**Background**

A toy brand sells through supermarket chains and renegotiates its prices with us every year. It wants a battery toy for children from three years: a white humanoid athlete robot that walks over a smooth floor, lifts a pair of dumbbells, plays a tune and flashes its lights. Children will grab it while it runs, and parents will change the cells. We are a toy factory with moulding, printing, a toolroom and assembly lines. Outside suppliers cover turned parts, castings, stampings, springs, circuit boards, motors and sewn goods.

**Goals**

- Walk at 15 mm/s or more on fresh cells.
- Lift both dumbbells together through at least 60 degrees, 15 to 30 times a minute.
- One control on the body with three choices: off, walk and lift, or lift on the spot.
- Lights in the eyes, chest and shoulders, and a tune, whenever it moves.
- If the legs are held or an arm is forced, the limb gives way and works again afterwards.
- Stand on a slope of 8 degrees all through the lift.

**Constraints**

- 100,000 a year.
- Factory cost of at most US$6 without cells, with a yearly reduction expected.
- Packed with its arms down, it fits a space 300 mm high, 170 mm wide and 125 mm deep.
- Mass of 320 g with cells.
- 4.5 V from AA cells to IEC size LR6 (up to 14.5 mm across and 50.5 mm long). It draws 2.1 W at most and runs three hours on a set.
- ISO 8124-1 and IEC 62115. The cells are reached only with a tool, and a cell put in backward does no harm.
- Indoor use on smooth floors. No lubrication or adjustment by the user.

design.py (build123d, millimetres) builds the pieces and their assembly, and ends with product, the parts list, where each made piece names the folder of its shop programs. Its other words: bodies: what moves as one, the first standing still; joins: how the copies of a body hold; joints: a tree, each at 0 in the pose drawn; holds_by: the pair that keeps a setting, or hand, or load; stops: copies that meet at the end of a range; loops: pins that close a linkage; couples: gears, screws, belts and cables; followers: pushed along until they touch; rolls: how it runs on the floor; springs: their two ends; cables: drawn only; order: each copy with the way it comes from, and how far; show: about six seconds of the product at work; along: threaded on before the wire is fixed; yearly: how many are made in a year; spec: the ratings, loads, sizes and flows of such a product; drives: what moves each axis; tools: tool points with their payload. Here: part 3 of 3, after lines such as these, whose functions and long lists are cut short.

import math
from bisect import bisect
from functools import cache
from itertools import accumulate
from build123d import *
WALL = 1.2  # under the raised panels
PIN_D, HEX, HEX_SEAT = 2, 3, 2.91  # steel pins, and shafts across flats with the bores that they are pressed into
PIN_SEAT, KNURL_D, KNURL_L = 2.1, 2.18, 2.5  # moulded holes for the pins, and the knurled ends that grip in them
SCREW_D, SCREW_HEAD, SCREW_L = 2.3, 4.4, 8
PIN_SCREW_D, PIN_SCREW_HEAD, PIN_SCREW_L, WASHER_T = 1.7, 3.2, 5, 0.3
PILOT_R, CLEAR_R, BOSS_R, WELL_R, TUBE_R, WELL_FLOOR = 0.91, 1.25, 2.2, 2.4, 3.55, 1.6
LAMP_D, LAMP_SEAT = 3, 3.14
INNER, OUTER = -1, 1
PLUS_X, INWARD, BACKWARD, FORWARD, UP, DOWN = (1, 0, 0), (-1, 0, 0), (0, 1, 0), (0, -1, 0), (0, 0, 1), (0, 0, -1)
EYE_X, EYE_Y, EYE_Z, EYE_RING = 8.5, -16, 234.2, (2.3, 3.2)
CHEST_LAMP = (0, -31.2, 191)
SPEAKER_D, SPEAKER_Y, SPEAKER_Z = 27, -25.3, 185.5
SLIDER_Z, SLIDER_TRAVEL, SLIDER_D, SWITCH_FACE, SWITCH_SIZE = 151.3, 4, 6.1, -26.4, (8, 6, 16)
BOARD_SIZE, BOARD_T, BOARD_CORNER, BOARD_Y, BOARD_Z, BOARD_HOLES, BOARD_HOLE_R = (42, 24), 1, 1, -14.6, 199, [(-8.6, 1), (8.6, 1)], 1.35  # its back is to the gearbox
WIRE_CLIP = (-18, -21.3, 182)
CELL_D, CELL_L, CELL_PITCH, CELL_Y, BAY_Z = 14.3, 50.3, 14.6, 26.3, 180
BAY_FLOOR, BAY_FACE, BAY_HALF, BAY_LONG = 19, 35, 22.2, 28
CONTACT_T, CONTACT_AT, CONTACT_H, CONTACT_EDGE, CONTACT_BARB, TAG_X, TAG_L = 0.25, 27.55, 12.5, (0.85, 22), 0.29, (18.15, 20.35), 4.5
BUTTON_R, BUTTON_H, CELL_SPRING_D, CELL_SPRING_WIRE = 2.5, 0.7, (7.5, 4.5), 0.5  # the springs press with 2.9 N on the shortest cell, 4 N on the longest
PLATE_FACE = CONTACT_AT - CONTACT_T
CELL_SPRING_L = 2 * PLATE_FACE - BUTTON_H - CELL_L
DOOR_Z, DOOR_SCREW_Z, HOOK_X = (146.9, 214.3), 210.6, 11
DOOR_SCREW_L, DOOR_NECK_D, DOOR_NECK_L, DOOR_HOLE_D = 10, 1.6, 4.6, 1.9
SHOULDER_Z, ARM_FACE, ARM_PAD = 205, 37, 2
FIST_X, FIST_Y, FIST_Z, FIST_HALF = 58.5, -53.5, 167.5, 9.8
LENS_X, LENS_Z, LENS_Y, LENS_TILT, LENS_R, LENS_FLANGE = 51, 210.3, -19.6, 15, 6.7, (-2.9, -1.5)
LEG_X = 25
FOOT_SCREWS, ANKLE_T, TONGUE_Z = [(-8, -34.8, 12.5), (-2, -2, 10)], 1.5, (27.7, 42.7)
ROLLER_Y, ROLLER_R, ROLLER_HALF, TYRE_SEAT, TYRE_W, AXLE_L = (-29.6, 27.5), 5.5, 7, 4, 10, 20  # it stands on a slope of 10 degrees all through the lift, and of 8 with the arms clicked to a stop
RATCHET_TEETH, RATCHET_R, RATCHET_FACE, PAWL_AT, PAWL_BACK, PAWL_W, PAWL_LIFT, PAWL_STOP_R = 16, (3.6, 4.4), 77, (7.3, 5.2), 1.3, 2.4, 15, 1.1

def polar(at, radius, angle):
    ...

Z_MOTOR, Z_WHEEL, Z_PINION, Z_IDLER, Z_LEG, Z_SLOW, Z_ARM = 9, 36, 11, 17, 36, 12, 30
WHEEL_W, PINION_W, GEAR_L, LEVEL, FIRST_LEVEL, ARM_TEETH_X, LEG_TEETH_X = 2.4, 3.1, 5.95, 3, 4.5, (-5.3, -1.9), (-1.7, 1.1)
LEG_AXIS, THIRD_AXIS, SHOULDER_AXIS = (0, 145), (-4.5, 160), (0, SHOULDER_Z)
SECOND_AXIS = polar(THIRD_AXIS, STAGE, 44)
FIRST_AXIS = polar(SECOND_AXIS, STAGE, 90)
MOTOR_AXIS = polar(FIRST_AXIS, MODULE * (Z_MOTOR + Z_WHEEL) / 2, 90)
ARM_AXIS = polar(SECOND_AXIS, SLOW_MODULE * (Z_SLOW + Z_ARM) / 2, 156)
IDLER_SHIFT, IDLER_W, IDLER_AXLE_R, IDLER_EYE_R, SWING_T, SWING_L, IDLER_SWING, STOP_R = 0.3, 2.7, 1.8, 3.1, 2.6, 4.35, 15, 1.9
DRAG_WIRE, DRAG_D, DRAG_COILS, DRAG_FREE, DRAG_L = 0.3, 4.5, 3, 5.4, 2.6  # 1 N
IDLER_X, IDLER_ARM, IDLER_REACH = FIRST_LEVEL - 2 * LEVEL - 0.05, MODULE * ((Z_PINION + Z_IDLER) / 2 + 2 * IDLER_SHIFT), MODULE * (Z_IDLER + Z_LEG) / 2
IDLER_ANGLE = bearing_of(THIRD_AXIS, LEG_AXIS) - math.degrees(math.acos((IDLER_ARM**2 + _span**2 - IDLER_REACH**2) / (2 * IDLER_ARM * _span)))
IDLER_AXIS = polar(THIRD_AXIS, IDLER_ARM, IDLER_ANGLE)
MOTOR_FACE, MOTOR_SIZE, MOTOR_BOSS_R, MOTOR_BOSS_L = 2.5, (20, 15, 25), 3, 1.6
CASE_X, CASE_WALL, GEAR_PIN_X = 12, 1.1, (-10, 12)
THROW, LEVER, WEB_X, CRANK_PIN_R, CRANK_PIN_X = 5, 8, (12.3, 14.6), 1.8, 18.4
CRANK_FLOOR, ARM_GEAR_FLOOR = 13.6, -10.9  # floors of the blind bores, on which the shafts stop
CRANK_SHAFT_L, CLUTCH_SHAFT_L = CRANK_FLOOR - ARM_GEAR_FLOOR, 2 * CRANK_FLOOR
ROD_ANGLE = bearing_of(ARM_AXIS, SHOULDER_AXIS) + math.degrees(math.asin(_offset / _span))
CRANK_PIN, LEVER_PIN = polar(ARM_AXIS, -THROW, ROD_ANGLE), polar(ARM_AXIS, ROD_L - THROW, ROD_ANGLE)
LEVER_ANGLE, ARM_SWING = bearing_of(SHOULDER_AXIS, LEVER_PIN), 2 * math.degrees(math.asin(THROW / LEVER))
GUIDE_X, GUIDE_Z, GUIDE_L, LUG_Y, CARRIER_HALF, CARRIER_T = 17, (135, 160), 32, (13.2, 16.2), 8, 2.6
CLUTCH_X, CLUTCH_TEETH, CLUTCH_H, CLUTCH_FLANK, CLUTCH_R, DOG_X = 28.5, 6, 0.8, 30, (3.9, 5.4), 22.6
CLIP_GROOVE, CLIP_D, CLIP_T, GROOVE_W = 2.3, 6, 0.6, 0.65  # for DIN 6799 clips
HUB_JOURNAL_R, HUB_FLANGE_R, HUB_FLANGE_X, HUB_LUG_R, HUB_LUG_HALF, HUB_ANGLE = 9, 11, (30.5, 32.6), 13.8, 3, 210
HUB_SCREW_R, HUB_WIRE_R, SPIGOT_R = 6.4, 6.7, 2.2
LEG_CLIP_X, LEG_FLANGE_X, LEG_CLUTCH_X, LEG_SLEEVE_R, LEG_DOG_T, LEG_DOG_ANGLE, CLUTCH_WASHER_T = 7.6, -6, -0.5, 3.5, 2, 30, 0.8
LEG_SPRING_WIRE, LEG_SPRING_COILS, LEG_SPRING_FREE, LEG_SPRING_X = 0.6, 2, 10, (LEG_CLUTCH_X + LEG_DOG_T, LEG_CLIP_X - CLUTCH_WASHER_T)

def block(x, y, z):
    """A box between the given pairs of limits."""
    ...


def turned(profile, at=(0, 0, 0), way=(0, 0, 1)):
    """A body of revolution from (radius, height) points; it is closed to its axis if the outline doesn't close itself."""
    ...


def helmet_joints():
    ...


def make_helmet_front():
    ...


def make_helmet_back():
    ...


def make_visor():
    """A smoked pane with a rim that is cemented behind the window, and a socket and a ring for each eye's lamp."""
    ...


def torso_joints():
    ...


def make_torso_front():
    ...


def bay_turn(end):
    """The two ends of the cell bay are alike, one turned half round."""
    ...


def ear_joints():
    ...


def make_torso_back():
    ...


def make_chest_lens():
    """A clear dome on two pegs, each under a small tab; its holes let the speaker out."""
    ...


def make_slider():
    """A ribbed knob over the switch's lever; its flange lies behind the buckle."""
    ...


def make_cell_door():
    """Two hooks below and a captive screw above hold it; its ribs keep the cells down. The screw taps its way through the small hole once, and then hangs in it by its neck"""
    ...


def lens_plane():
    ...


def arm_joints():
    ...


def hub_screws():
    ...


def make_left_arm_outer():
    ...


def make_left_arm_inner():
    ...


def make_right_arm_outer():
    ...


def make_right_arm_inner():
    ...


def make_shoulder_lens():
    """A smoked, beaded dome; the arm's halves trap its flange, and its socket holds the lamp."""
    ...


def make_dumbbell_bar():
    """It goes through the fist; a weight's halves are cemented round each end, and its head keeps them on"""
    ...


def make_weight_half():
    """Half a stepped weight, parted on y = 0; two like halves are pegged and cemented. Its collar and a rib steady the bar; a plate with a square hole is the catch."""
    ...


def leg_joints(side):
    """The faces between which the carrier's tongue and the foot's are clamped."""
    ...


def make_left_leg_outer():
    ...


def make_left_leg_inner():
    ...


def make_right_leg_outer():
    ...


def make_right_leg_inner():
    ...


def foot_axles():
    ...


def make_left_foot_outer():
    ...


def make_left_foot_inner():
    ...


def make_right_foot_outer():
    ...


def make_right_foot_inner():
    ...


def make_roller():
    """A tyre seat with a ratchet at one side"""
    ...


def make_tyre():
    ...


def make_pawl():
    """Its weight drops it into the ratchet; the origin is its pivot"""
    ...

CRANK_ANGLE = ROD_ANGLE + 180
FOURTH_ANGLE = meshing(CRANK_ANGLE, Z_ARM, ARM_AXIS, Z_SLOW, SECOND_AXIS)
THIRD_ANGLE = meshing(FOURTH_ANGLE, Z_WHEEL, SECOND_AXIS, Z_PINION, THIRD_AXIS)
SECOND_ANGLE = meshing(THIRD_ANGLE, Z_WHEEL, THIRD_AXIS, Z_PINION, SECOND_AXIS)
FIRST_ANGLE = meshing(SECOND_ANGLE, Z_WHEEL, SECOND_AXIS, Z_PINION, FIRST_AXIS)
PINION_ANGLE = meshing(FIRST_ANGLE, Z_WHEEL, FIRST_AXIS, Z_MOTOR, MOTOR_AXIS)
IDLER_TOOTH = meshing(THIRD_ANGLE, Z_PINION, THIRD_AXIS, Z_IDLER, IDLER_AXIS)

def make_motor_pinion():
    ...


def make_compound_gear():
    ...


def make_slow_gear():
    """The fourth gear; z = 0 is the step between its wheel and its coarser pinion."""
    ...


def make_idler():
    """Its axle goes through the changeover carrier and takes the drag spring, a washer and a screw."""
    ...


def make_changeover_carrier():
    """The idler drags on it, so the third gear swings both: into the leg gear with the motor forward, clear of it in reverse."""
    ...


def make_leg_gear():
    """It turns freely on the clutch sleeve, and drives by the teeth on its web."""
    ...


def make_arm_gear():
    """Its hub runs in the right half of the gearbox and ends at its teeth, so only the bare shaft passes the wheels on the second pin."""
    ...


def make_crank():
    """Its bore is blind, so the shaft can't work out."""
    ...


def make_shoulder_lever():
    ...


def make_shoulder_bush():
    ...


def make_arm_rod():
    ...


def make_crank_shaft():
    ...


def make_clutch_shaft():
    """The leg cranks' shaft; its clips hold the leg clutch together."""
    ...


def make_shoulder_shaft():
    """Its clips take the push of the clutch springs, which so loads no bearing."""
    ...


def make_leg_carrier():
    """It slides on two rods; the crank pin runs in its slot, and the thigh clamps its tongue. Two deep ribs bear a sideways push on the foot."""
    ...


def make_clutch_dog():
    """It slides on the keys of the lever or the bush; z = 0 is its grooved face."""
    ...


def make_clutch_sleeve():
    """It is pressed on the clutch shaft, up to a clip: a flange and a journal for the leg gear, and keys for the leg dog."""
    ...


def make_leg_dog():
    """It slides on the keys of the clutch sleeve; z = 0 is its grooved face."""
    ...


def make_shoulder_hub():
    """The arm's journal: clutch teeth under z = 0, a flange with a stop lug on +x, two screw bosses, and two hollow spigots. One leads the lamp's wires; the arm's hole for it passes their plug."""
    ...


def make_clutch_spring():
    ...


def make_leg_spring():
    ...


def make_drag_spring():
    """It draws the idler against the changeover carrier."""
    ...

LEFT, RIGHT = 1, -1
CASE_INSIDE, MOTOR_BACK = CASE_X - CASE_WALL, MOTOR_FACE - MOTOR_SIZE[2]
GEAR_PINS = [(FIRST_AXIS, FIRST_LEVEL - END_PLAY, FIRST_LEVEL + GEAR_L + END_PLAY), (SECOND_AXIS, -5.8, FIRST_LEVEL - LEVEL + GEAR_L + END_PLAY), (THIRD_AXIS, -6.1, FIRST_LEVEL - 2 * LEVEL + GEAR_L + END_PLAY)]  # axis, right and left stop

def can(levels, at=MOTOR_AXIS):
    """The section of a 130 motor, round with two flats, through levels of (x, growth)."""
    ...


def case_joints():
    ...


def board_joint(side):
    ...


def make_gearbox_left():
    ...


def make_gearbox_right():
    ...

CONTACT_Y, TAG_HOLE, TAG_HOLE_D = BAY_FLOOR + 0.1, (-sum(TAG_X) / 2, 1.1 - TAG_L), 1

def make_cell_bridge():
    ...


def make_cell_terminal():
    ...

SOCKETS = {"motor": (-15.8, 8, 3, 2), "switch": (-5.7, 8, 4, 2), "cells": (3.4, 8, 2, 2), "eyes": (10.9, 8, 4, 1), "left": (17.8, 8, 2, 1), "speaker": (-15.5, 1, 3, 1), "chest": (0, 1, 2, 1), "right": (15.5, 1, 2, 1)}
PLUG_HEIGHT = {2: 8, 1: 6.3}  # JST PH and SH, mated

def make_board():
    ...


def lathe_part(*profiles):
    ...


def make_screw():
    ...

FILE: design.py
def make_door_screw():
    return lathe_part([(0.7, -DOOR_SCREW_L), (SCREW_D / 2, 0.8 - DOOR_SCREW_L), (SCREW_D / 2, -DOOR_NECK_L), (DOOR_NECK_D / 2, -DOOR_NECK_L), (DOOR_NECK_D / 2, 0), (SCREW_HEAD / 2, 0), (SCREW_HEAD / 2, 1.1), (1.45, 1.91)])


def make_pin_screw():
    return lathe_part([(0.15, -PIN_SCREW_L), (PIN_SCREW_D / 2, 1.36 - PIN_SCREW_L), (PIN_SCREW_D / 2, 0), (PIN_SCREW_HEAD / 2, 0), (PIN_SCREW_HEAD / 2, 0.82), (1.1, 1.41)])


def make_washer():
    return lathe_part([(1.1, 0), (2.5, 0), (2.5, WASHER_T), (1.1, WASHER_T), (1.1, 0)])


def make_clutch_washer():
    return lathe_part([(2.15, 0), (4.5, 0), (4.5, CLUTCH_WASHER_T), (2.15, CLUTCH_WASHER_T), (2.15, 0)])


def make_clip():
    """It opens toward -x."""
    with BuildPart() as clip:
        with BuildSketch():
            Circle(CLIP_D / 2)
            Circle(CLIP_GROOVE / 2, mode=Mode.SUBTRACT)
            Rectangle(CLIP_D, CLIP_GROOVE - 0.1, align=(Align.MAX, Align.CENTER), mode=Mode.SUBTRACT)
        extrude(amount=CLIP_T)
    return clip.part


def make_axle():
    return lathe_part([(PIN_D / 2 - 0.2, 0), (PIN_D / 2, 0.2), (PIN_D / 2, AXLE_L - 0.2), (PIN_D / 2 - 0.2, AXLE_L)])


def make_knurled_pin(length):
    """The straight knurl at its lower end is drawn plain, over its crests"""
    return lathe_part([(PIN_D / 2 - 0.2, 0), (KNURL_D / 2, 0.3), (KNURL_D / 2, KNURL_L - 0.2), (PIN_D / 2, KNURL_L), (PIN_D / 2, length - 0.4), (PIN_D / 2 - 0.4, length)])


def make_cell_spring():
    """A conical coil, drawn as the shell that it fills"""
    base, top = (d / 2 for d in CELL_SPRING_D)
    return lathe_part([(base - CELL_SPRING_WIRE, 0), (base, 0), (top, CELL_SPRING_L), (top - CELL_SPRING_WIRE, CELL_SPRING_L), (base - CELL_SPRING_WIRE, 0)])


def make_cell():
    return lathe_part([(CELL_D / 2 - 0.4, 0), (CELL_D / 2, 0.5), (CELL_D / 2, CELL_L - 1.7), (CELL_D / 2 - 0.4, CELL_L - 1.2), (2.55, CELL_L - 1.2), (2.55, CELL_L)])


def make_speaker():
    return lathe_part([(SPEAKER_D / 2, 0), (SPEAKER_D / 2, 2.2), (6.5, 2.4), (6.5, 4.5)])


def make_lamp():
    with BuildPart() as lamp:
        add(turned([(1.9, 0), (1.9, 1), (LAMP_D / 2, 1), (LAMP_D / 2, 3.66), (1.3, 4.41), (0.75, 4.96), (0.15, 5.16)]))
        add([block((x - 0.25, x + 0.25), (-0.25, 0.25), (-4, 0)) for x in (-1.25, 1.25)])
    return lamp.part


def make_motor():
    """The can, with its axis on x and its face at x = 0."""
    length = MOTOR_SIZE[2]
    with BuildPart() as motor:
        add(can([(0, 0), (-length, 0)], (0, 0)))
        add(turned([(5, -length - 2), (5, -length + 1), (MOTOR_BOSS_R, -1), (MOTOR_BOSS_R, MOTOR_BOSS_L)], way=(1, 0, 0)))
        add([block((-length - 2, -length), (y - 0.75, y + 0.75), (1.85, 2.15)) for y in (-6.8, 6.8)])
        add(turned([(PIN_D / 2 + 0.02, -length), (PIN_D / 2 + 0.02, 2)], way=(1, 0, 0)), mode=Mode.SUBTRACT)
    return motor.part


def make_motor_shaft():
    return lathe_part([(PIN_D / 2, 0.1 - MOTOR_SIZE[2]), (PIN_D / 2, 9.3), (PIN_D / 2 - 0.2, 9.5)])


def make_switch():
    """Its face is z = 0; the lever travels along y."""
    wide, deep, tall = SWITCH_SIZE
    with BuildPart() as switch:
        add(block((-wide / 2, wide / 2), (-tall / 2, tall / 2), (-deep, 0)))
        add([block((x - 0.2, x + 0.2), (y - 0.5, y + 0.5), (-deep - 1.8, -deep)) for x in (-1.8, 1.8) for y in (-4.5, -1.5, 1.5, 4.5)])
        add([block((-1.55, 1.55), (-1.5 - SLIDER_TRAVEL / 2, 1.5 + SLIDER_TRAVEL / 2), (-1, 0)), block((-2.55, 2.55), (-3 - SLIDER_TRAVEL / 2, 3 + SLIDER_TRAVEL / 2), (-3.05, -0.55))], mode=Mode.SUBTRACT)
    return switch.part


def make_switch_lever():
    with BuildPart() as lever:
        add([block((-1.5, 1.5), (-1.5, 1.5), (-1, 2.6)), block((-2.5, 2.5), (-3, 3), (-3, -0.6))])
    return lever.part


# ---------------------------------------------------------------- placing
def on_axis(axis, x, angle=0, hand=1):
    """Puts a piece's z along x (outward on that hand), with its x at angle."""
    return Plane((hand * x, *axis), x_dir=(0, *polar((0, 0), 1, angle)), z_dir=(hand, 0, 0)).location


def facing(at, way, back=0):
    """Puts a piece's z along way, this far along it from at."""
    return Plane(Vector(at) + Vector(way) * back, z_dir=way).location


def handed(at, hand):
    x, y, z = at
    return (hand * x, y, z)


def toward_front(at):
    return Plane(at, x_dir=(1, 0, 0), z_dir=(0, -1, 0)).location


HANDS = (LEFT, RIGHT)
SIDES = {LEFT: "left", RIGHT: "right"}
LAMP_FLANGE = 1
# Screws, by the step at which they go in
SCREWS = {
    "gearbox": [facing(at, INWARD, CASE_WALL) for at in case_joints()],
    "ears": [facing(at, (0, -1, 0), 2) for at in ear_joints()],
    "helmet": [facing(at, BACKWARD, WELL_FLOOR) for at in helmet_joints()],
    "torso": [facing(at, BACKWARD, WELL_FLOOR) for at in torso_joints()],
    "board": [facing(board_joint(side), FORWARD, BOARD_T) for side in HANDS],
    **{f"{SIDES[h]} {name}": [facing(handed(at, h), (h * head, 0, 0), WELL_FLOOR) for at, head, _ in arm_joints() if head == half] for h in HANDS for name, half in (("forearm", INNER), ("shoulder", OUTER))},
    **{f"{SIDES[h]} hub": [on_axis(at, ARM_FACE + ARM_PAD, 0, h) for at in hub_screws()] for h in HANDS},
    **{f"{SIDES[h]} leg": [facing(handed(at, h), (-h, 0, 0), WALL) for at in leg_joints(INNER)] for h in HANDS},
    **{f"{SIDES[h]} foot": [facing((h * (LEG_X + x), y, z), (-h, 0, 0), WELL_FLOOR) for x, y, z in FOOT_SCREWS] for h in HANDS},
}


def copies(name, *numbers):
    return [f"{name}-{n}" for n in numbers]


def screws(*steps):
    owners = [step for step, places in SCREWS.items() for _ in places]
    return [f"Screw-{k + 1}" for k, owner in enumerate(owners) if owner in steps]


def roller_ways(hand):
    """Both front ratchets must lock backward, so they face one way; the rear rollers have their tyres outward."""
    return (1, -hand)


def lens_place(hand):
    return Plane(handed(lens_plane().origin, hand), x_dir=(1, 0, 0), z_dir=lens_plane().z_dir).location


if __name__ == "__main__":
    screw, lamp, cell, crank, roller, tyre, pawl = make_screw(), make_lamp(), make_cell(), make_crank(), make_roller(), make_tyre(), make_pawl()
    gear, gear_pin, guide_rod, axle, carrier = make_compound_gear(), make_knurled_pin(GEAR_PIN_X[1] - GEAR_PIN_X[0]), make_knurled_pin(GUIDE_L), make_axle(), make_leg_carrier()
    hub, dog, spring, lens, weight, bridge, terminal = make_shoulder_hub(), make_clutch_dog(), make_clutch_spring(), make_shoulder_lens(), make_weight_half(), make_cell_bridge(), make_cell_terminal()
    washer, pin_screw, clip, bar, cell_spring = make_washer(), make_pin_screw(), make_clip(), make_dumbbell_bar(), make_cell_spring()
    wheels = [on_axis((y, ROLLER_R), way * h * LEG_X, 0, way) for h in HANDS for y, way in zip(ROLLER_Y, roller_ways(h))]
    pin_ends = [on_axis(CRANK_PIN, CRANK_PIN_X), on_axis(LEVER_PIN, CRANK_PIN_X), on_axis(IDLER_AXIS, SWING_L + DRAG_L - IDLER_X, 0, RIGHT)]
    contact_place = Pos(0, CONTACT_Y, BAY_Z - CONTACT_AT)
    minus_ends = [facing((k * CELL_PITCH, CELL_Y, BAY_Z), UP if k else DOWN, -PLATE_FACE) for k in (-1, 0, 1)]
    assembly = Compound(children=[
        Location() * make_torso_back(),  # Torso back-1
        Location() * make_torso_front(),  # Torso front-1
        Location() * make_chest_lens(),  # Chest lens-1
        Location() * make_cell_door(),  # Cell door-1
        facing((0, BAY_FACE, DOOR_SCREW_Z), BACKWARD, WALL) * make_door_screw(),  # Door screw-1
        Location() * make_helmet_front(),  # Helmet front-1
        Location() * make_helmet_back(),  # Helmet back-1
        Location() * make_visor(),  # Visor-1
        toward_front((0, SWITCH_FACE - 0.1, SLIDER_Z)) * make_slider(),  # Slider-1
        toward_front((0, SWITCH_FACE, SLIDER_Z + SLIDER_TRAVEL / 2)) * make_switch(),  # Switch-1
        toward_front((0, SWITCH_FACE, SLIDER_Z)) * make_switch_lever(),  # Switch lever-1
        facing((0, SPEAKER_Y, SPEAKER_Z), BACKWARD) * make_speaker(),  # Speaker-1
        toward_front((0, BOARD_Y, BOARD_Z)) * make_board(),  # Board-1
        *[toward_front((x, y + LAMP_FLANGE, z)) * lamp for x, y, z in ((EYE_X, EYE_Y, EYE_Z), (-EYE_X, EYE_Y, EYE_Z), CHEST_LAMP)],  # Lamp
        *[lens_place(h) * Pos(0, 0, -4 - LAMP_FLANGE) * lamp for h in HANDS],  # Lamp
        *[bay_turn(end) * contact_place * bridge for end in (1, -1)],  # Cell bridge
        *[bay_turn(end) * contact_place * terminal for end in (1, -1)],  # Cell terminal
        *[place * cell_spring for place in minus_ends],  # Cell spring
        *[place * Pos(0, 0, CELL_SPRING_L) * cell for place in minus_ends],  # Cell
        Location() * make_gearbox_left(),  # Gearbox left-1
        Location() * make_gearbox_right(),  # Gearbox right-1
        Pos(MOTOR_FACE, *MOTOR_AXIS) * make_motor(),  # Motor-1
        on_axis(MOTOR_AXIS, MOTOR_FACE) * make_motor_shaft(),  # Motor shaft-1
        on_axis(MOTOR_AXIS, CASE_INSIDE - 3.9, PINION_ANGLE) * make_motor_pinion(),  # Motor pinion-1
        *[on_axis(axis, GEAR_PIN_X[0]) * gear_pin for axis, *stops in GEAR_PINS],  # Gear pin
        on_axis(FIRST_AXIS, FIRST_LEVEL, FIRST_ANGLE) * gear,  # Compound gear-1
        on_axis(SECOND_AXIS, FIRST_LEVEL - LEVEL, SECOND_ANGLE) * gear,  # Compound gear-2
        on_axis(THIRD_AXIS, FIRST_LEVEL - 2 * LEVEL, THIRD_ANGLE) * gear,  # Compound gear-3
        on_axis(SECOND_AXIS, FIRST_LEVEL - 2 * LEVEL + 0.1, FOURTH_ANGLE) * make_slow_gear(),  # Slow gear-1
        on_axis(ARM_AXIS, 0, CRANK_ANGLE) * make_arm_gear(),  # Arm gear-1
        on_axis(IDLER_AXIS, IDLER_X - SWING_L - DRAG_L) * make_drag_spring(),  # Drag spring-1
        on_axis(THIRD_AXIS, IDLER_X, IDLER_ANGLE) * make_changeover_carrier(),  # Changeover carrier-1
        on_axis(IDLER_AXIS, IDLER_X, IDLER_TOOTH) * make_idler(),  # Idler-1
        on_axis(LEG_AXIS, 0, 90) * make_leg_gear(),  # Leg gear-1
        on_axis(LEG_AXIS, 0, 90) * make_clutch_shaft(),  # Clutch shaft-1
        on_axis(LEG_AXIS, 0, 90) * make_clutch_sleeve(),  # Clutch sleeve-1
        on_axis(LEG_AXIS, -LEG_CLUTCH_X, 90, RIGHT) * make_leg_dog(),  # Leg dog-1
        on_axis(LEG_AXIS, LEG_SPRING_X[0]) * make_leg_spring(),  # Leg spring-1
        on_axis(LEG_AXIS, LEG_SPRING_X[1]) * make_clutch_washer(),  # Clutch washer-1
        on_axis(ARM_AXIS, CRANK_FLOOR - CRANK_SHAFT_L / 2, CRANK_ANGLE) * make_crank_shaft(),  # Crank shaft-1
        *[on_axis(LEG_AXIS, WEB_X[0], 90 * h, h) * crank for h in HANDS],  # Crank
        on_axis(ARM_AXIS, WEB_X[0], CRANK_ANGLE) * crank,  # Crank-3
        on_axis(CRANK_PIN, WEB_X[1] + 0.5, ROD_ANGLE) * make_arm_rod(),  # Arm rod-1
        *[place * washer for place in pin_ends],  # Washer
        *[place * Pos(0, 0, WASHER_T) * pin_screw for place in pin_ends],  # Pin screw
        on_axis(SHOULDER_AXIS, 0) * make_shoulder_shaft(),  # Shoulder shaft-1
        on_axis(SHOULDER_AXIS, WEB_X[0]) * make_shoulder_lever(),  # Shoulder lever-1
        on_axis(SHOULDER_AXIS, WEB_X[0], 0, RIGHT) * make_shoulder_bush(),  # Shoulder bush-1
        *[on_axis(SHOULDER_AXIS, WEB_X[1], 0, h) * spring for h in HANDS],  # Clutch spring
        *[on_axis(SHOULDER_AXIS, CLUTCH_X, 0, h) * dog for h in HANDS],  # Clutch dog
        *[on_axis(SHOULDER_AXIS, CLUTCH_X, HUB_ANGLE, h) * hub for h in HANDS],  # Shoulder hub

        *[on_axis(axis, x, 90, h) * clip for axis, x in ((SHOULDER_AXIS, ARM_FACE), (LEG_AXIS, LEG_CLIP_X)) for h in HANDS],  # Clip
        Location() * make_left_arm_outer(),  # Left arm outer-1
        Location() * make_left_arm_inner(),  # Left arm inner-1
        Location() * make_right_arm_outer(),  # Right arm outer-1
        Location() * make_right_arm_inner(),  # Right arm inner-1
        *[lens_place(h) * lens for h in HANDS],  # Shoulder lens
        *[Pos(h * FIST_X, FIST_Y, FIST_Z + up * FIST_HALF) * Rot(90 - 90 * up, 0, turn) * weight for h in HANDS for up in (1, -1) for turn in (0, 180)],  # Weight half
        *[Pos(h * FIST_X, FIST_Y, FIST_Z) * bar for h in HANDS],  # Dumbbell bar
        *[facing((h * GUIDE_X, -GUIDE_L / 2, z), BACKWARD) * guide_rod for h in HANDS for z in GUIDE_Z],  # Guide rod
        *[Pos(h * GUIDE_X, 0, 0) * Rot(0, 0, 90 - 90 * h) * carrier for h in HANDS],  # Leg carrier
        Location() * make_left_leg_outer(),  # Left leg outer-1
        Location() * make_left_leg_inner(),  # Left leg inner-1
        Location() * make_right_leg_outer(),  # Right leg outer-1
        Location() * make_right_leg_inner(),  # Right leg inner-1
        Pos(LEG_X, 0, 0) * make_left_foot_outer(),  # Left foot outer-1
        Pos(LEG_X, 0, 0) * make_left_foot_inner(),  # Left foot inner-1
        Pos(-LEG_X, 0, 0) * make_right_foot_outer(),  # Right foot outer-1
        Pos(-LEG_X, 0, 0) * make_right_foot_inner(),  # Right foot inner-1
        *[on_axis(at, h * LEG_X - AXLE_L / 2) * axle for h in HANDS for at in foot_axles()],  # Axle
        *[place * roller for place in wheels],  # Roller
        *[place * Pos(0, 0, -ROLLER_HALF) * tyre for place in wheels],  # Tyre
        *[on_axis(foot_axles()[2], h * LEG_X) * pawl for h in HANDS],  # Pawl
        *[place * screw for places in SCREWS.values() for place in places],  # Screw
    ])


# ---------------------------------------------------------------- product
def moulded(material, finish, *names):
    return {name: {"folder": name.lower().replace(" ", "_"), "material": material, "finish": finish} for name in names}


def hinge(name, on, axis, x=0, way=1, **more):
    return {"name": name, "type": "hinge", "on": on, "moves": name, "at": [x, *axis], "axis": [way, 0, 0], **more}


def mesh(follows, drive, follower, driver, teeth_following, teeth_driving):
    return {"follows": follows, "drive": drive, "ratio": -teeth_driving / teeth_following, "between": [follower, driver]}


def put(names, way, travel):
    return {"put": [names] if isinstance(names, str) else names, "from": list(way), "travel": travel}


def group(name, first, *steps):
    return {"group": name, "steps": [{"put": [first] if isinstance(first, str) else first}, *steps]}


def one_by_one(names, way, travel):
    return [put(name, way, travel) for name in names]


MOTOR = "brushed motor, size 130, knurled shaft, 4.5 V 0.25 A at 1 mN m, 8000 rpm at 0.32 mN m, 9100 rpm unloaded"
SPRING_PLATES = ("Cell terminal-1", "Cell bridge-2", "Cell bridge-1")  # at the cells' minus ends
SWITCH = "slide switch 2P3T with detents, 30 V 1.5 A"
ARM_RATIO = Z_WHEEL / Z_MOTOR * (Z_WHEEL / Z_PINION) ** 3 * Z_ARM / Z_SLOW
LEG_RATIO = Z_WHEEL / Z_MOTOR * (Z_WHEEL / Z_PINION) ** 2 * Z_LEG / Z_PINION
MOTOR_RPM, MOTOR_TORQUE, STALL_TORQUE, MESH_EFFICIENCY = 8000, 0.001, 0.0026, 0.9  # the speed is under the load of both jobs; the stall is without the board's limit on the current
STRIDE = 4 * THROW - 2 * math.pi * ROLLER_R / RATCHET_TEETH  # a turn of the leg crank; each foot slips back half a ratchet tooth


def limb_words(hand):
    """Bodies, joints, joins and assembly steps of the arm and the leg on one hand."""
    side, n = SIDES[hand], 1 if hand == LEFT else 2
    arm, leg, foot = ([f"{side.capitalize()} {part} {half}-1" for half in ("outer", "inner")] for part in ("arm", "leg", "foot"))
    hub, dog, spring, clip, lens, bar, carrier, pawl = (f"{name}-{n}" for name in ("Shoulder hub", "Clutch dog", "Clutch spring", "Clip", "Shoulder lens", "Dumbbell bar", "Leg carrier", "Pawl"))
    lamp, halves, axles = f"Lamp-{3 + n}", copies("Weight half", *range(4 * n - 3, 4 * n + 1)), copies("Axle", 3 * n - 2, 3 * n - 1, 3 * n)
    rollers, tyres, guides = (copies(name, 2 * n - 1, 2 * n) for name in ("Roller", "Tyre", "Guide rod"))
    wheels, out, inward = [f"{side} front roller", f"{side} rear roller"], (hand, 0, 0), (-hand, 0, 0)
    return {
        "bodies": {f"{side} arm": [*arm, hub, lens, lamp, bar, *halves, *screws(f"{side} forearm", f"{side} shoulder", f"{side} hub")], f"{side} dog": [dog],
                   f"{side} leg": [*leg, *foot, carrier, *axles, *screws(f"{side} leg", f"{side} foot")], f"{side} pawl": [pawl], **{name: [r, t] for name, r, t in zip(wheels, rollers, tyres)}},
        # The clutch holds by slipping, a click every 60 degrees; its stops are on the torso, so its range is that with the shoulders at 0
        "joints": [{**hinge(f"{side} clutch", "shoulders", SHOULDER_AXIS, hand * HUB_FLANGE_X[1], -1, range=[HUB_ANGLE - 270, HUB_ANGLE - 90], holds_by=[dog, hub]), "moves": f"{side} arm"},
                   {"name": f"{side} dog", "type": "slide", "on": "shoulders", "moves": f"{side} dog", "at": [hand * DOG_X, *SHOULDER_AXIS], "axis": list(inward), "range": [0, CLUTCH_H]},
                   {"name": f"{side} hip", "type": "slide", "on": "torso", "moves": f"{side} leg", "at": [hand * GUIDE_X, 0, GUIDE_Z[0]], "axis": list(FORWARD), "range": [-THROW, THROW]},
                   *[hinge(name, f"{side} leg", (y, ROLLER_R), hand * LEG_X) for name, y in zip(wheels, ROLLER_Y)],  # the front one turns forward only
                   hinge(f"{side} pawl", f"{side} leg", foot_axles()[2], hand * LEG_X, -1, range=[0, PAWL_LIFT])],
        "stops": [*[{"joint": f"{side} clutch", "at": HUB_ANGLE - end, "between": [hub, "Torso back-1"]} for end in (270, 90)], {"joint": f"{side} pawl", "at": PAWL_LIFT, "between": [pawl, foot[n - 1]]}],
        "loops": [{"between": [f"{side} leg", "leg crank"], "type": "slot", "at": [hand * GUIDE_X, LEG_AXIS[0], LEG_AXIS[1] + hand * THROW], "axis": [1, 0, 0], "along": list(UP)}],
        "followers": [{"joint": f"{side} dog", "between": [dog, hub], "toward": -1}, {"joint": f"{side} pawl", "between": [pawl, rollers[0]], "toward": -1}],
        "springs": [{"copy": spring, "from": ["shoulders", [hand * WEB_X[1], *SHOULDER_AXIS]], "to": [f"{side} dog", [hand * DOG_X, *SHOULDER_AXIS]]}],
        "joins": [[lamp, lens, "glue"], *[[rod, f"Gearbox {side}-1", "press"] for rod in guides], [halves[0], halves[1], "glue"], [halves[2], halves[3], "glue"], *[[half, bar, "glue"] for half in halves], *[[r, t, "press"] for r, t in zip(rollers, tyres)]],
        "wheels": [list(pair) for pair in zip(wheels, tyres)],
        "groups": [*[group(name, r, put(t, (-way, 0, 0), 12)) for name, r, t, way in zip(wheels, rollers, tyres, roller_ways(hand))],
                   group(f"{side} foot", foot[0], put(axles, inward, 22), *one_by_one(["@" + wheels[1], *[pawl, "@" + wheels[0]][::hand]], inward, 25), put(foot[1], inward, 20), put(screws(f"{side} foot"), inward, 30)),
                   group(f"{side} leg", leg[0], put(carrier, inward, 10), put(f"@{side} foot", inward, 30), put(leg[1], inward, 30), put(screws(f"{side} leg"), inward, 30)),
                   group(f"{side} light", lens, put(lamp, -lens_plane().z_dir, 8)),
                   group(f"{side} dumbbell", bar, put(halves[0], BACKWARD, 8), put(halves[1], FORWARD, 8))],
        "hang": [put(f"@{side} leg", out, 20), put(guides, FORWARD, 36), put(spring, out, 27), put(dog, out, 19), put(hub, out, 13), put(clip, UP, 12),
                 put(arm[1], out, 8), put(screws(f"{side} hub"), out, 25), put(f"@{side} light", out, 20), put(arm[0], out, 20), put(screws(f"{side} shoulder"), out, 25), put(screws(f"{side} forearm"), inward, 25)],
        "weights": [put(f"@{side} dumbbell", UP, 50), put(halves[2], FORWARD, 8), put(halves[3], BACKWARD, 8)],
    }


def of_limbs(word):
    return [item for hand in HANDS for item in limb_words(hand)[word]]


# Electrics. One rail: three AA cells, 4.5 V, 0.38 A running, through the board's limiter, which caps it at 0.46 A, and its 1.1 A resettable fuse to the slide switch,
# which is the stop: off, forward (walk and lift) and reverse (lift only). The switch returns both motor leads to the board, which feeds the motor
# (0.18 A at work) through a 0.35 A resettable fuse of its own. Two diodes take the chip's 4.2 V, 0.2 A from whichever lead is plus, so cells put in backward do it no harm.
# By three transistors the chip drives the eyes, the other three lamps and the speaker.
# Cells, motor and switch have JST PH plugs (2 A) of 2, 3 and 4 ways on 26 AWG; lamps, speaker and eyes JST SH plugs of 2, 3 and 4 ways on 30 AWG. Only the three body lamps, which may be swapped, have like plugs.
# There is no brake, encoder or sensor. The board is on the gearbox with its sockets forward, so all is plugged in view, and no wire passes the arm rod.
# The chest's own leads have 100 free beyond its clip, which lie in a loop on the tray. Each wire ends on the board where its socket stands; the plugs are not drawn
def headings(points):
    """The direction of a smooth line at each of its points."""
    steps = [(b - a) / (b - a).dot(b - a) for a, b in zip(points, points[1:])]
    return [(a + b).normalized() for a, b in zip(steps[:1] + steps, steps + steps[-1:])]


def cable(colour, d, route, body="torso", carried=1, plugged=False):
    """Its first points move with body; plugged: its last two lie in a plug."""
    points = [Vector(p) for p in route]
    ways = headings(points)
    ways[-2] = ways[-1] if plugged else ways[-2]
    return {"d": d, "finish": f"{colour} plastic", "through": [[body if k < carried else "torso", [round(c, 2) for c in p], [round(c, 3) for c in w]] for k, (p, w) in enumerate(zip(points, ways))]}


def wire(colour, d, socket, pin, *route, **moving):
    """A wire from a part's terminal, along route, round a bend and straight into a pin of a socket on the board."""
    u, v, pins, pitch = SOCKETS[socket]
    pad = Vector(u + (pin - (pins + 1) / 2) * pitch, BOARD_Y - BOARD_T, BOARD_Z + v)
    plug, last = pad + Vector(FORWARD) * PLUG_HEIGHT[pitch], Vector(route[-1])
    bend = plug + (Vector(last.X - pad.X, 0, last.Z - pad.Z).normalized() + Vector(FORWARD)) * 3.8 * d
    return cable(colour, d, [*route, bend, plug, pad], plugged=True, **moving)


def strand(route, across, up):
    """One wire of a bunch that follows route, this far across and up from the bunch's middle."""
    points, side, out = [Vector(p) for p in route], Vector(UP), []
    for p, way in zip(points, headings(points)):
        side = (side - way * side.dot(way)).normalized()
        out.append(p + side * up + way.cross(side) * across)
    return out


def harness():
    power, signal, pitch = 1, 0.7, 1.05
    tag_x, tag_y, tag_z = -TAG_HOLE[0], CONTACT_Y - TAG_L, CONTACT_AT - CONTACT_T / 2
    wires = [wire("red", power, "cells", 1, (tag_x, tag_y, BAY_Z + tag_z), (17.5, 12.3, 211), (13.8, 13.8, 212.9), (9.5, 17, 212), (3, 19, 210.6), (-6, 19, 210.6), (-12.8, 15, 211.8), (-13.6, 6, 212.6), (-13.6, -8, 212.6), (-11, -18, 212.4), (-4.5, -25.3, 211)),
             wire("black", power, "cells", 2, (-tag_x, tag_y, BAY_Z - tag_z), (-21.6, 13.6, 155.5), (-22.2, 12, 162), (-23, 7, 167), (-25.3, -2, 171), (-26.5, -11, 179), (-24.5, -15.5, 186), (-23.5, -14.5, 197), (-23.5, -17, 207), (-19, -22, 211), (-9, -27.6, 209.2))]
    motor_x, motor_z = MOTOR_BACK - 2, MOTOR_AXIS[1] + 2
    wires += [wire("yellow", power, "motor", 1, (motor_x, MOTOR_AXIS[0] - 6.8, motor_z), (-26, -7, 194.5), (-26.5, -14, 198.5), (-25, -22, 201.5)),
              wire("blue", power, "motor", 3, (motor_x, MOTOR_AXIS[0] + 6.8, motor_z), (-26.8, 7.5, 194.3), (-27.3, -2, 194.6), (-27.3, -8, 196.3), (-27.3, -15, 200), (-25.3, -22.5, 203.3), (-21.5, -26.8, 204))]
    clip_x, clip_y, clip_z = WIRE_CLIP
    loop = [(clip_x + 1, clip_y, clip_z), (clip_x - 2.5, clip_y + 1, clip_z), (-24, -15.5, 180.5), (-24, -8.5, 178), (-23, -1, 177), (-19.5, 3.3, 173), (-16, -1, 168.5), (-15.5, -8.5, 169.5), (-16, -12, 176), (-19, -11.3, 183.5),
            (-23.5, -11.5, 188), (-25.5, -17.5, 192.5), (-23.5, -22.5, 196.5)]
    switch_z, tags = SLIDER_Z + SLIDER_TRAVEL / 2, SWITCH_FACE + SWITCH_SIZE[1] + 1.4
    # The motor's leads are on the switch's commons and the supply on its middle tags; two crossed links take the supply to the top tags
    wires += [cable(colour, signal, [(x, y, switch_z + 1.5), (0, y, switch_z + 3), (-x, y, switch_z + 4.5)]) for colour, x, y in (("red", 1.8, tags - 0.8), ("black", -1.8, tags))]
    for k, (colour, x, z) in enumerate((("black", -1.8, 1.5), ("red", 1.8, 1.5), ("blue", -1.8, -1.5), ("yellow", 1.8, -1.5))):
        across = [(-1.8, -19.4, switch_z + z - 1.5)] * (x > 0)
        bunch = (-13.2 - 1.1 * (k // 2), -18.3 + 1.1 * (k % 2))
        wires.append(wire(colour, power, "switch", k + 1, (x, tags, switch_z + z), *across, (-8, -19.6, 155 - 1.7 * k), (bunch[0] + 0.4, bunch[1] - 0.65, 156 - 1.3 * k), (*bunch, 161.5), (bunch[0], bunch[1] - 1.2, 170),
                          (-13, -22.3 + pitch * k, 177), *strand(loop, pitch * (k - 1.5), -pitch / 2), (-18.5 + 0.5 * k, -27.3 - 0.3 * k, 200.8 - 0.8 * k)))
    over_top = [(-11.2, 4, 212.1), (-11.2, -8, 212.1), (-8, -13.5, 212.1), (0, -16, 212.2), (9, -17, 212.2)]
    for k, colour in enumerate(("red", "black")):
        lead = 1.25 - 2.5 * k
        for hand, first in ((LEFT, 3), (RIGHT, 1)):
            x, lane = hand * EYE_X + lead, first + k - 2.5
            wires.append(wire(colour, signal, "eyes", first + k, (x, EYE_Y + LAMP_FLANGE + 4, EYE_Z), (x * 0.9, -6, 231), (x * 0.65, -3, 224), (x * 0.35, -3.3, 216), (x * 0.3, -7, 212.8), (x * 0.3 + 1, -13, 212.8), (lane + 5, -20, 212.3)))
            start = (lens_place(hand) * Pos(hand * lead, 0, -8 - LAMP_FLANGE)).position
            y, z = polar(polar(SHOULDER_AXIS, -HUB_WIRE_R, HUB_ANGLE), 0.4 - 0.8 * k, HUB_ANGLE - 90)
            through = [(hand * (LENS_X - 1 + lead * 0.5), -3, 208.5), *[(hand * x, y - back, z) for x, back in ((44, 0.8), (ARM_FACE + ARM_PAD, 0), (ARM_FACE - 4, 0), (CLUTCH_X, 0))]]
            slack = strand([handed(p, hand) for p in ((25, 7.5, 207), (23, 11, 203.8), (18.5, 11.5, 202.5), (15.5, 12, 206.5), (13.5, 11.8, 211))], 0.4 - 0.8 * k, 0)
            hook = strand([(9, 12.6, 211.6), (0, 12.6, 211.6), (-7, 12.3, 211.6)], 0.8 * k - 0.4, 0) * (hand == LEFT)
            down = [(17.5, -18.5, 212.6 - 0.8 * k), (22.3 + 0.8 * k, -20, 208.5), (21 + 0.8 * k, -23.3, 203.5)] * (hand == RIGHT)
            wires.append(wire(colour, signal, SIDES[hand], 1 + k, start, *through, *slack, *hook, *strand(over_top, 0.8 * k - 0.4, -0.4 * hand), *down, body=f"{SIDES[hand]} arm", carried=6))
        x, y, z = CHEST_LAMP
        round_speaker = strand([(-3.5, -26.8, 202.2), (-11, -26.8, 197.8), (-15.9, -25.3, 191), (-15, -21.9, 185.6)], 0.4 - 0.8 * k, 0)
        wires.append(wire(colour, signal, "chest", 1 + k, (lead, y + 4, z + 0.25), (lead * 0.5 + 0.4, -27.3, 198), *round_speaker, *strand(loop, pitch * (k - 1.5), pitch / 2), (-17, -25.8, 202.5 - 0.8 * k), (-9, -25, 202.6 - 0.8 * k)))
        wires.append(wire("white", signal, "speaker", 1 + 2 * k, (-10, SPEAKER_Y + 2.3, 182.5 + 2 * k), (-12.5, -20.8 + k, 182.6 + k), *strand(loop, pitch * (k + 0.5), pitch / 2)))
    return wires


product = {
    "name": "Athlete toy robot",
    "yearly": 100000,
    "pieces": {
        **moulded("ABS", "white plastic", "Torso back", "Torso front", "Cell door", "Helmet front", "Helmet back", "Slider", *[f"{s} {p} {h}" for s in ("Left", "Right") for p in ("arm", "leg") for h in ("outer", "inner")]),
        **moulded("ABS", "#77777a plastic", *[f"{s} foot {h}" for s in ("Left", "Right") for h in ("outer", "inner")]),
        **moulded("ABS", "black plastic", "Weight half"),
        **moulded("ABS", "black plastic", "Dumbbell bar"),
        **moulded("ABS", "#d9d2b8 plastic", "Gearbox left", "Gearbox right"),
        **moulded("PC", "clear", "Chest lens"),
        **moulded("PC", "#303034 plastic", "Visor", "Shoulder lens"),
        **moulded("acetal (POM)", "#f0ecdc plastic", "Motor pinion", "Compound gear", "Slow gear", "Arm gear", "Leg gear", "Idler", "Changeover carrier", "Crank", "Arm rod", "Leg carrier", "Shoulder lever", "Shoulder bush", "Clutch dog", "Clutch sleeve", "Leg dog", "Shoulder hub", "Roller", "Pawl"),
        **moulded("TPE", "black rubber", "Tyre"),
        **moulded("mild steel S235", "nickel", "Crank shaft"),
        **moulded("steel C45", "nickel", "Shoulder shaft", "Clutch shaft"),
        **moulded("spring steel", "steel", "Clutch spring", "Leg spring", "Drag spring"),
        **moulded("steel DC01", "nickel", "Cell bridge", "Cell terminal"),
        "Board": {"folder": "board", "material": "FR4", "finish": "green plastic"},
        "Motor": {"bought": MOTOR, "material": "steel", "finish": "zinc steel", "grams": 14},
        "Motor shaft": {"bought": MOTOR, "material": "steel", "finish": "steel", "grams": 0.85},
        "Switch": {"bought": SWITCH, "material": "steel", "finish": "zinc steel", "grams": 1.2},
        "Switch lever": {"bought": SWITCH, "material": "PA6", "finish": "black plastic", "grams": 0.2},
        "Speaker": {"bought": "speaker 27 mm, 8 ohm 0.25 W", "material": "ABS", "finish": "black plastic", "grams": 3},
        "Lamp": {"bought": "LED 3", "finish": "clear"},
        "Cell": {"bought": "CELL AA", "grams": 23},
        "Cell spring": {"bought": "conical battery spring for AA, nickel-plated wire 0.5, 7.5 to 4.5, free length 8, 3.8 N at 3.6", "material": "spring steel", "finish": "nickel", "grams": 0.15},
        "Washer": {"bought": "ISO7089 M2"},
        "Clutch washer": {"bought": "ISO7089 M4"},
        "Pin screw": {"bought": f"TAPPING {PIN_SCREW_D}x{PIN_SCREW_L}"},
        "Gear pin": {"bought": f"ground steel pin {PIN_D} x {GEAR_PIN_X[1] - GEAR_PIN_X[0]}, one end knurled {KNURL_D} x {KNURL_L}", "material": "steel", "finish": "steel", "grams": 0.54},
        "Guide rod": {"bought": f"hardened and ground steel rod {PIN_D} x {GUIDE_L}, 58 HRC, one end knurled {KNURL_D} x {KNURL_L}", "material": "bearing steel 100Cr6", "finish": "steel", "grams": 0.79},
        "Axle": {"bought": f"ISO2338 {PIN_D}x{AXLE_L}"},
        "Screw": {"bought": f"TAPPING {SCREW_D}x{SCREW_L}"},
        "Door screw": {"bought": f"captive tapping screw {SCREW_D} x {DOOR_SCREW_L}, plain neck {DOOR_NECK_D} x {DOOR_NECK_L}, blunt tip", "material": "steel", "finish": "nickel", "grams": 0.4,
                       "threads": [{"male": True, "d": SCREW_D, "pitch": -1, "from": [0, 0, -DOOR_NECK_L], "to": [0, 0, -DOOR_SCREW_L]}]},
        "Clip": {"bought": f"DIN6799 {CLIP_GROOVE}"},
    },
    "bodies": {
        "torso": ["Torso back-1"],
        "slider": ["Slider-1", "Switch lever-1"],
        "motor": ["Motor shaft-1", "Motor pinion-1"],
        "first gear": ["Compound gear-1"], "second gear": ["Compound gear-2"], "third gear": ["Compound gear-3"], "slow gear": ["Slow gear-1"],
        "changeover": ["Changeover carrier-1"], "idler": ["Idler-1", "Drag spring-1", "Washer-3", "Pin screw-3"],
        "leg gear": ["Leg gear-1"], "leg dog": ["Leg dog-1"],
        "leg crank": ["Clutch shaft-1", "Clutch sleeve-1", "Leg spring-1", "Clutch washer-1", "Clip-3", "Clip-4", "Crank-1", "Crank-2"],
        "arm crank": ["Arm gear-1", "Crank shaft-1", "Crank-3", "Washer-1", "Pin screw-1"],
        "rod": ["Arm rod-1"],
        "shoulders": ["Shoulder shaft-1", "Shoulder lever-1", "Shoulder bush-1", "Clutch spring-1", "Clutch spring-2", "Clip-1", "Clip-2", "Washer-2", "Pin screw-2"],
        **limb_words(LEFT)["bodies"], **limb_words(RIGHT)["bodies"],
    },
    "joins": [["Visor-1", "Helmet front-1", "glue"], ["Lamp-1", "Visor-1", "glue"], ["Lamp-2", "Visor-1", "glue"], ["Lamp-3", "Torso front-1", "glue"], ["Chest lens-1", "Torso front-1", "glue"],
              ["Speaker-1", "Torso front-1", "glue"], ["Switch-1", "Torso front-1", "glue"], ["Motor pinion-1", "Motor shaft-1", "press"], *[[pin, "Gearbox right-1", "press"] for pin in copies("Gear pin", 1, 2, 3)],
              *[[f"Cell spring-{k + 1}", name, "solder"] for k, name in enumerate(SPRING_PLATES)], *[[name, "Torso back-1", "press"] for name in (*SPRING_PLATES, "Cell terminal-2")],
              *[[name, "Clutch shaft-1", "press"] for name in ("Clutch sleeve-1", "Crank-1", "Crank-2")], *[[name, "Crank shaft-1", "press"] for name in ("Arm gear-1", "Crank-3")],
              *[[name, "Shoulder shaft-1", "press"] for name in ("Shoulder lever-1", "Shoulder bush-1")], *of_limbs("joins")],
    "joints": [
        hinge("arm crank", "torso", ARM_AXIS), hinge("slow gear", "torso", SECOND_AXIS, -2), hinge("third gear", "torso", THIRD_AXIS, 1.5), hinge("second gear", "torso", SECOND_AXIS, 4.5),
        hinge("first gear", "torso", FIRST_AXIS, 7.5), hinge("motor", "torso", MOTOR_AXIS, MOTOR_FACE),
        hinge("changeover", "torso", THIRD_AXIS, -3.5, -1, range=[0, IDLER_SWING], holds_by="load"),  # the idler's drag holds it at one stop or the other, as the motor turns
        hinge("idler", "changeover", IDLER_AXIS), hinge("leg gear", "torso", LEG_AXIS),
        {**hinge("leg clutch", "leg gear", LEG_AXIS, LEG_CLUTCH_X, holds_by=["Leg dog-1", "Leg gear-1"]), "moves": "leg crank"},
        {"name": "leg dog", "type": "slide", "on": "leg crank", "moves": "leg dog", "at": [LEG_SPRING_X[0], *LEG_AXIS], "axis": list(PLUS_X), "range": [0, CLUTCH_H]},
        hinge("rod", "arm crank", CRANK_PIN, GUIDE_X), hinge("shoulders", "torso", SHOULDER_AXIS, 0, -1, range=[0, round(ARM_SWING, 1)]),
        {"name": "slider", "type": "slide", "on": "torso", "moves": "slider", "at": [0, SWITCH_FACE, SLIDER_Z], "axis": list(UP), "range": [0, SLIDER_TRAVEL], "holds_by": ["Switch-1", "Switch lever-1"]},
        *of_limbs("joints")],
    "stops": [*[{"joint": "changeover", "at": at, "between": ["Changeover carrier-1", "Gearbox right-1"]} for at in (0, IDLER_SWING)],
              *[{"joint": "slider", "at": at, "between": ["Switch lever-1", "Switch-1"]} for at in (0, SLIDER_TRAVEL)], *of_limbs("stops")],
    "loops": [{"between": ["rod", "shoulders"], "at": [GUIDE_X, *LEVER_PIN], "axis": [1, 0, 0]}, *of_limbs("loops")],
    "couples": [mesh("slow gear", "arm crank", "Slow gear-1", "Arm gear-1", Z_SLOW, Z_ARM), mesh("third gear", "slow gear", "Compound gear-3", "Slow gear-1", Z_PINION, Z_WHEEL),
                mesh("second gear", "third gear", "Compound gear-2", "Compound gear-3", Z_PINION, Z_WHEEL), mesh("first gear", "second gear", "Compound gear-1", "Compound gear-2", Z_PINION, Z_WHEEL),
                mesh("motor", "first gear", "Motor pinion-1", "Compound gear-1", Z_MOTOR, Z_WHEEL),
                # The idler also rolls round the third gear as its carrier swings, and in reverse it leaves the leg gear standing
                mesh("idler", "third gear", "Idler-1", "Compound gear-3", Z_IDLER, Z_PINION), mesh("leg gear", "idler", "Leg gear-1", "Idler-1", Z_LEG, Z_IDLER)],
    "followers": [{"joint": "leg dog", "between": ["Leg dog-1", "Leg gear-1"], "toward": -1}, *of_limbs("followers")],
    "springs": [{"copy": "Leg spring-1", "from": ["leg crank", [LEG_SPRING_X[1], *LEG_AXIS]], "to": ["leg dog", [LEG_SPRING_X[0], *LEG_AXIS]]}, *of_limbs("springs")],
    "rolls": {"along": list(FORWARD), "wheels": of_limbs("wheels")},
    # The one motor turns the arm crank, and through the idler the leg crank, which share this torque
    "drives": [{"joint": "arm crank", "by": ["Motor-1", "Motor shaft-1"], "rated": round(MOTOR_TORQUE * ARM_RATIO * MESH_EFFICIENCY**5, 2), "peak": round(STALL_TORQUE * ARM_RATIO * MESH_EFFICIENCY**5, 2), "speed": round(MOTOR_RPM * 6 / ARM_RATIO)}],
    "tools": [{"on": f"{SIDES[h].capitalize()} arm outer-1", "at": [h * FIST_X, FIST_Y, FIST_Z], "payload_kg": 0.01} for h in HANDS],
    "cables": harness(),
    "order": [
        group("motor", ["Motor-1", "Motor shaft-1"], put("Motor pinion-1", PLUS_X, 8)),
        group("changeover", "Idler-1", *one_by_one(["Changeover carrier-1", "Drag spring-1", "Washer-3", "Pin screw-3"], INWARD, 9)),
        group("leg clutch", "Clutch shaft-1", put("Clip-4", UP, 6), *one_by_one(["Clutch sleeve-1", "Leg gear-1", "Leg dog-1", "Leg spring-1", "Clutch washer-1"], PLUS_X, 24), put("Clip-3", UP, 8)),
        group("arm gear", "Arm gear-1", put("Crank shaft-1", PLUS_X, 12)),
        group("shoulder shaft", "Shoulder shaft-1", put("Shoulder lever-1", PLUS_X, 42)),  # pressed to the shaft's middle, in a nest that has this depth
        *[group(f"plate {k + 1}", name, put(f"Cell spring-{k + 1}", DOWN if k == 1 else UP, 6)) for k, name in enumerate(SPRING_PLATES)],
        *of_limbs("groups"),
        group("works", "Gearbox right-1", put(copies("Gear pin", 1, 2, 3), PLUS_X, 26), put("@motor", PLUS_X, 40),
              *one_by_one(["@changeover", "@arm gear", "@leg clutch"], PLUS_X, 28), put("Crank-2", INWARD, 10), *one_by_one(["Slow gear-1", *copies("Compound gear", 3, 2, 1), "Gearbox left-1"], PLUS_X, 28),
              put(screws("gearbox"), INWARD, 24), put(["Crank-1", "Crank-3"], PLUS_X, 10), put("@shoulder shaft", PLUS_X, 56), put("Shoulder bush-1", INWARD, 42),
              put("Arm rod-1", PLUS_X, 8), put(copies("Washer", 1, 2), PLUS_X, 4), put(copies("Pin screw", 1, 2), PLUS_X, 10), put("Board-1", FORWARD, 10), put(screws("board"), FORWARD, 14),
              *of_limbs("hang")),  # the left arm is clicked up on its clutch while the right forearm's screws are driven past it
        group("head", "Helmet front-1", put("Visor-1", BACKWARD, 30), put(copies("Lamp", 1, 2), BACKWARD, 22), put("Helmet back-1", BACKWARD, 15), put(screws("helmet"), BACKWARD, 40)),
        group("chest", "Torso front-1", put("Chest lens-1", FORWARD, 8), put("Lamp-3", BACKWARD, 38), put("Slider-1", BACKWARD, 34), put(["Switch-1", "Switch lever-1"], BACKWARD, 34),
              put("Speaker-1", BACKWARD, 30)),
        {"put": ["Torso back-1"]},
        *one_by_one([*(f"@plate {k + 1}" for k in range(len(SPRING_PLATES))), "Cell terminal-2"], BACKWARD, 24),
        put("@works", FORWARD, 70), put(screws("ears"), FORWARD, 35), put("@head", FORWARD, 55), put("@chest", FORWARD, 75), put(screws("torso"), BACKWARD, 50),
        *one_by_one(copies("Cell", 1, 2, 3), BACKWARD, 20),
        {"put": ["Cell door-1"], "path": [[0, 0, 1.6], [0, 8, 0]]}, put("Door screw-1", BACKWARD, 14),
        *of_limbs("weights")],
    "show": [{"move": {"slider": SLIDER_TRAVEL / 2}, "seconds": 0.4}, {"light": True, "seconds": 0.4}, {"move": {"arm crank": 720, "leg clutch": 0, "roll": round(2 * ARM_RATIO / LEG_RATIO * STRIDE)}, "seconds": 5.3, "steady": True}],
    "spec": {"size": [150, None, 267], "grams": 320, "volts": 4.5, "watts": 2.1, "run_hours": 3},
}
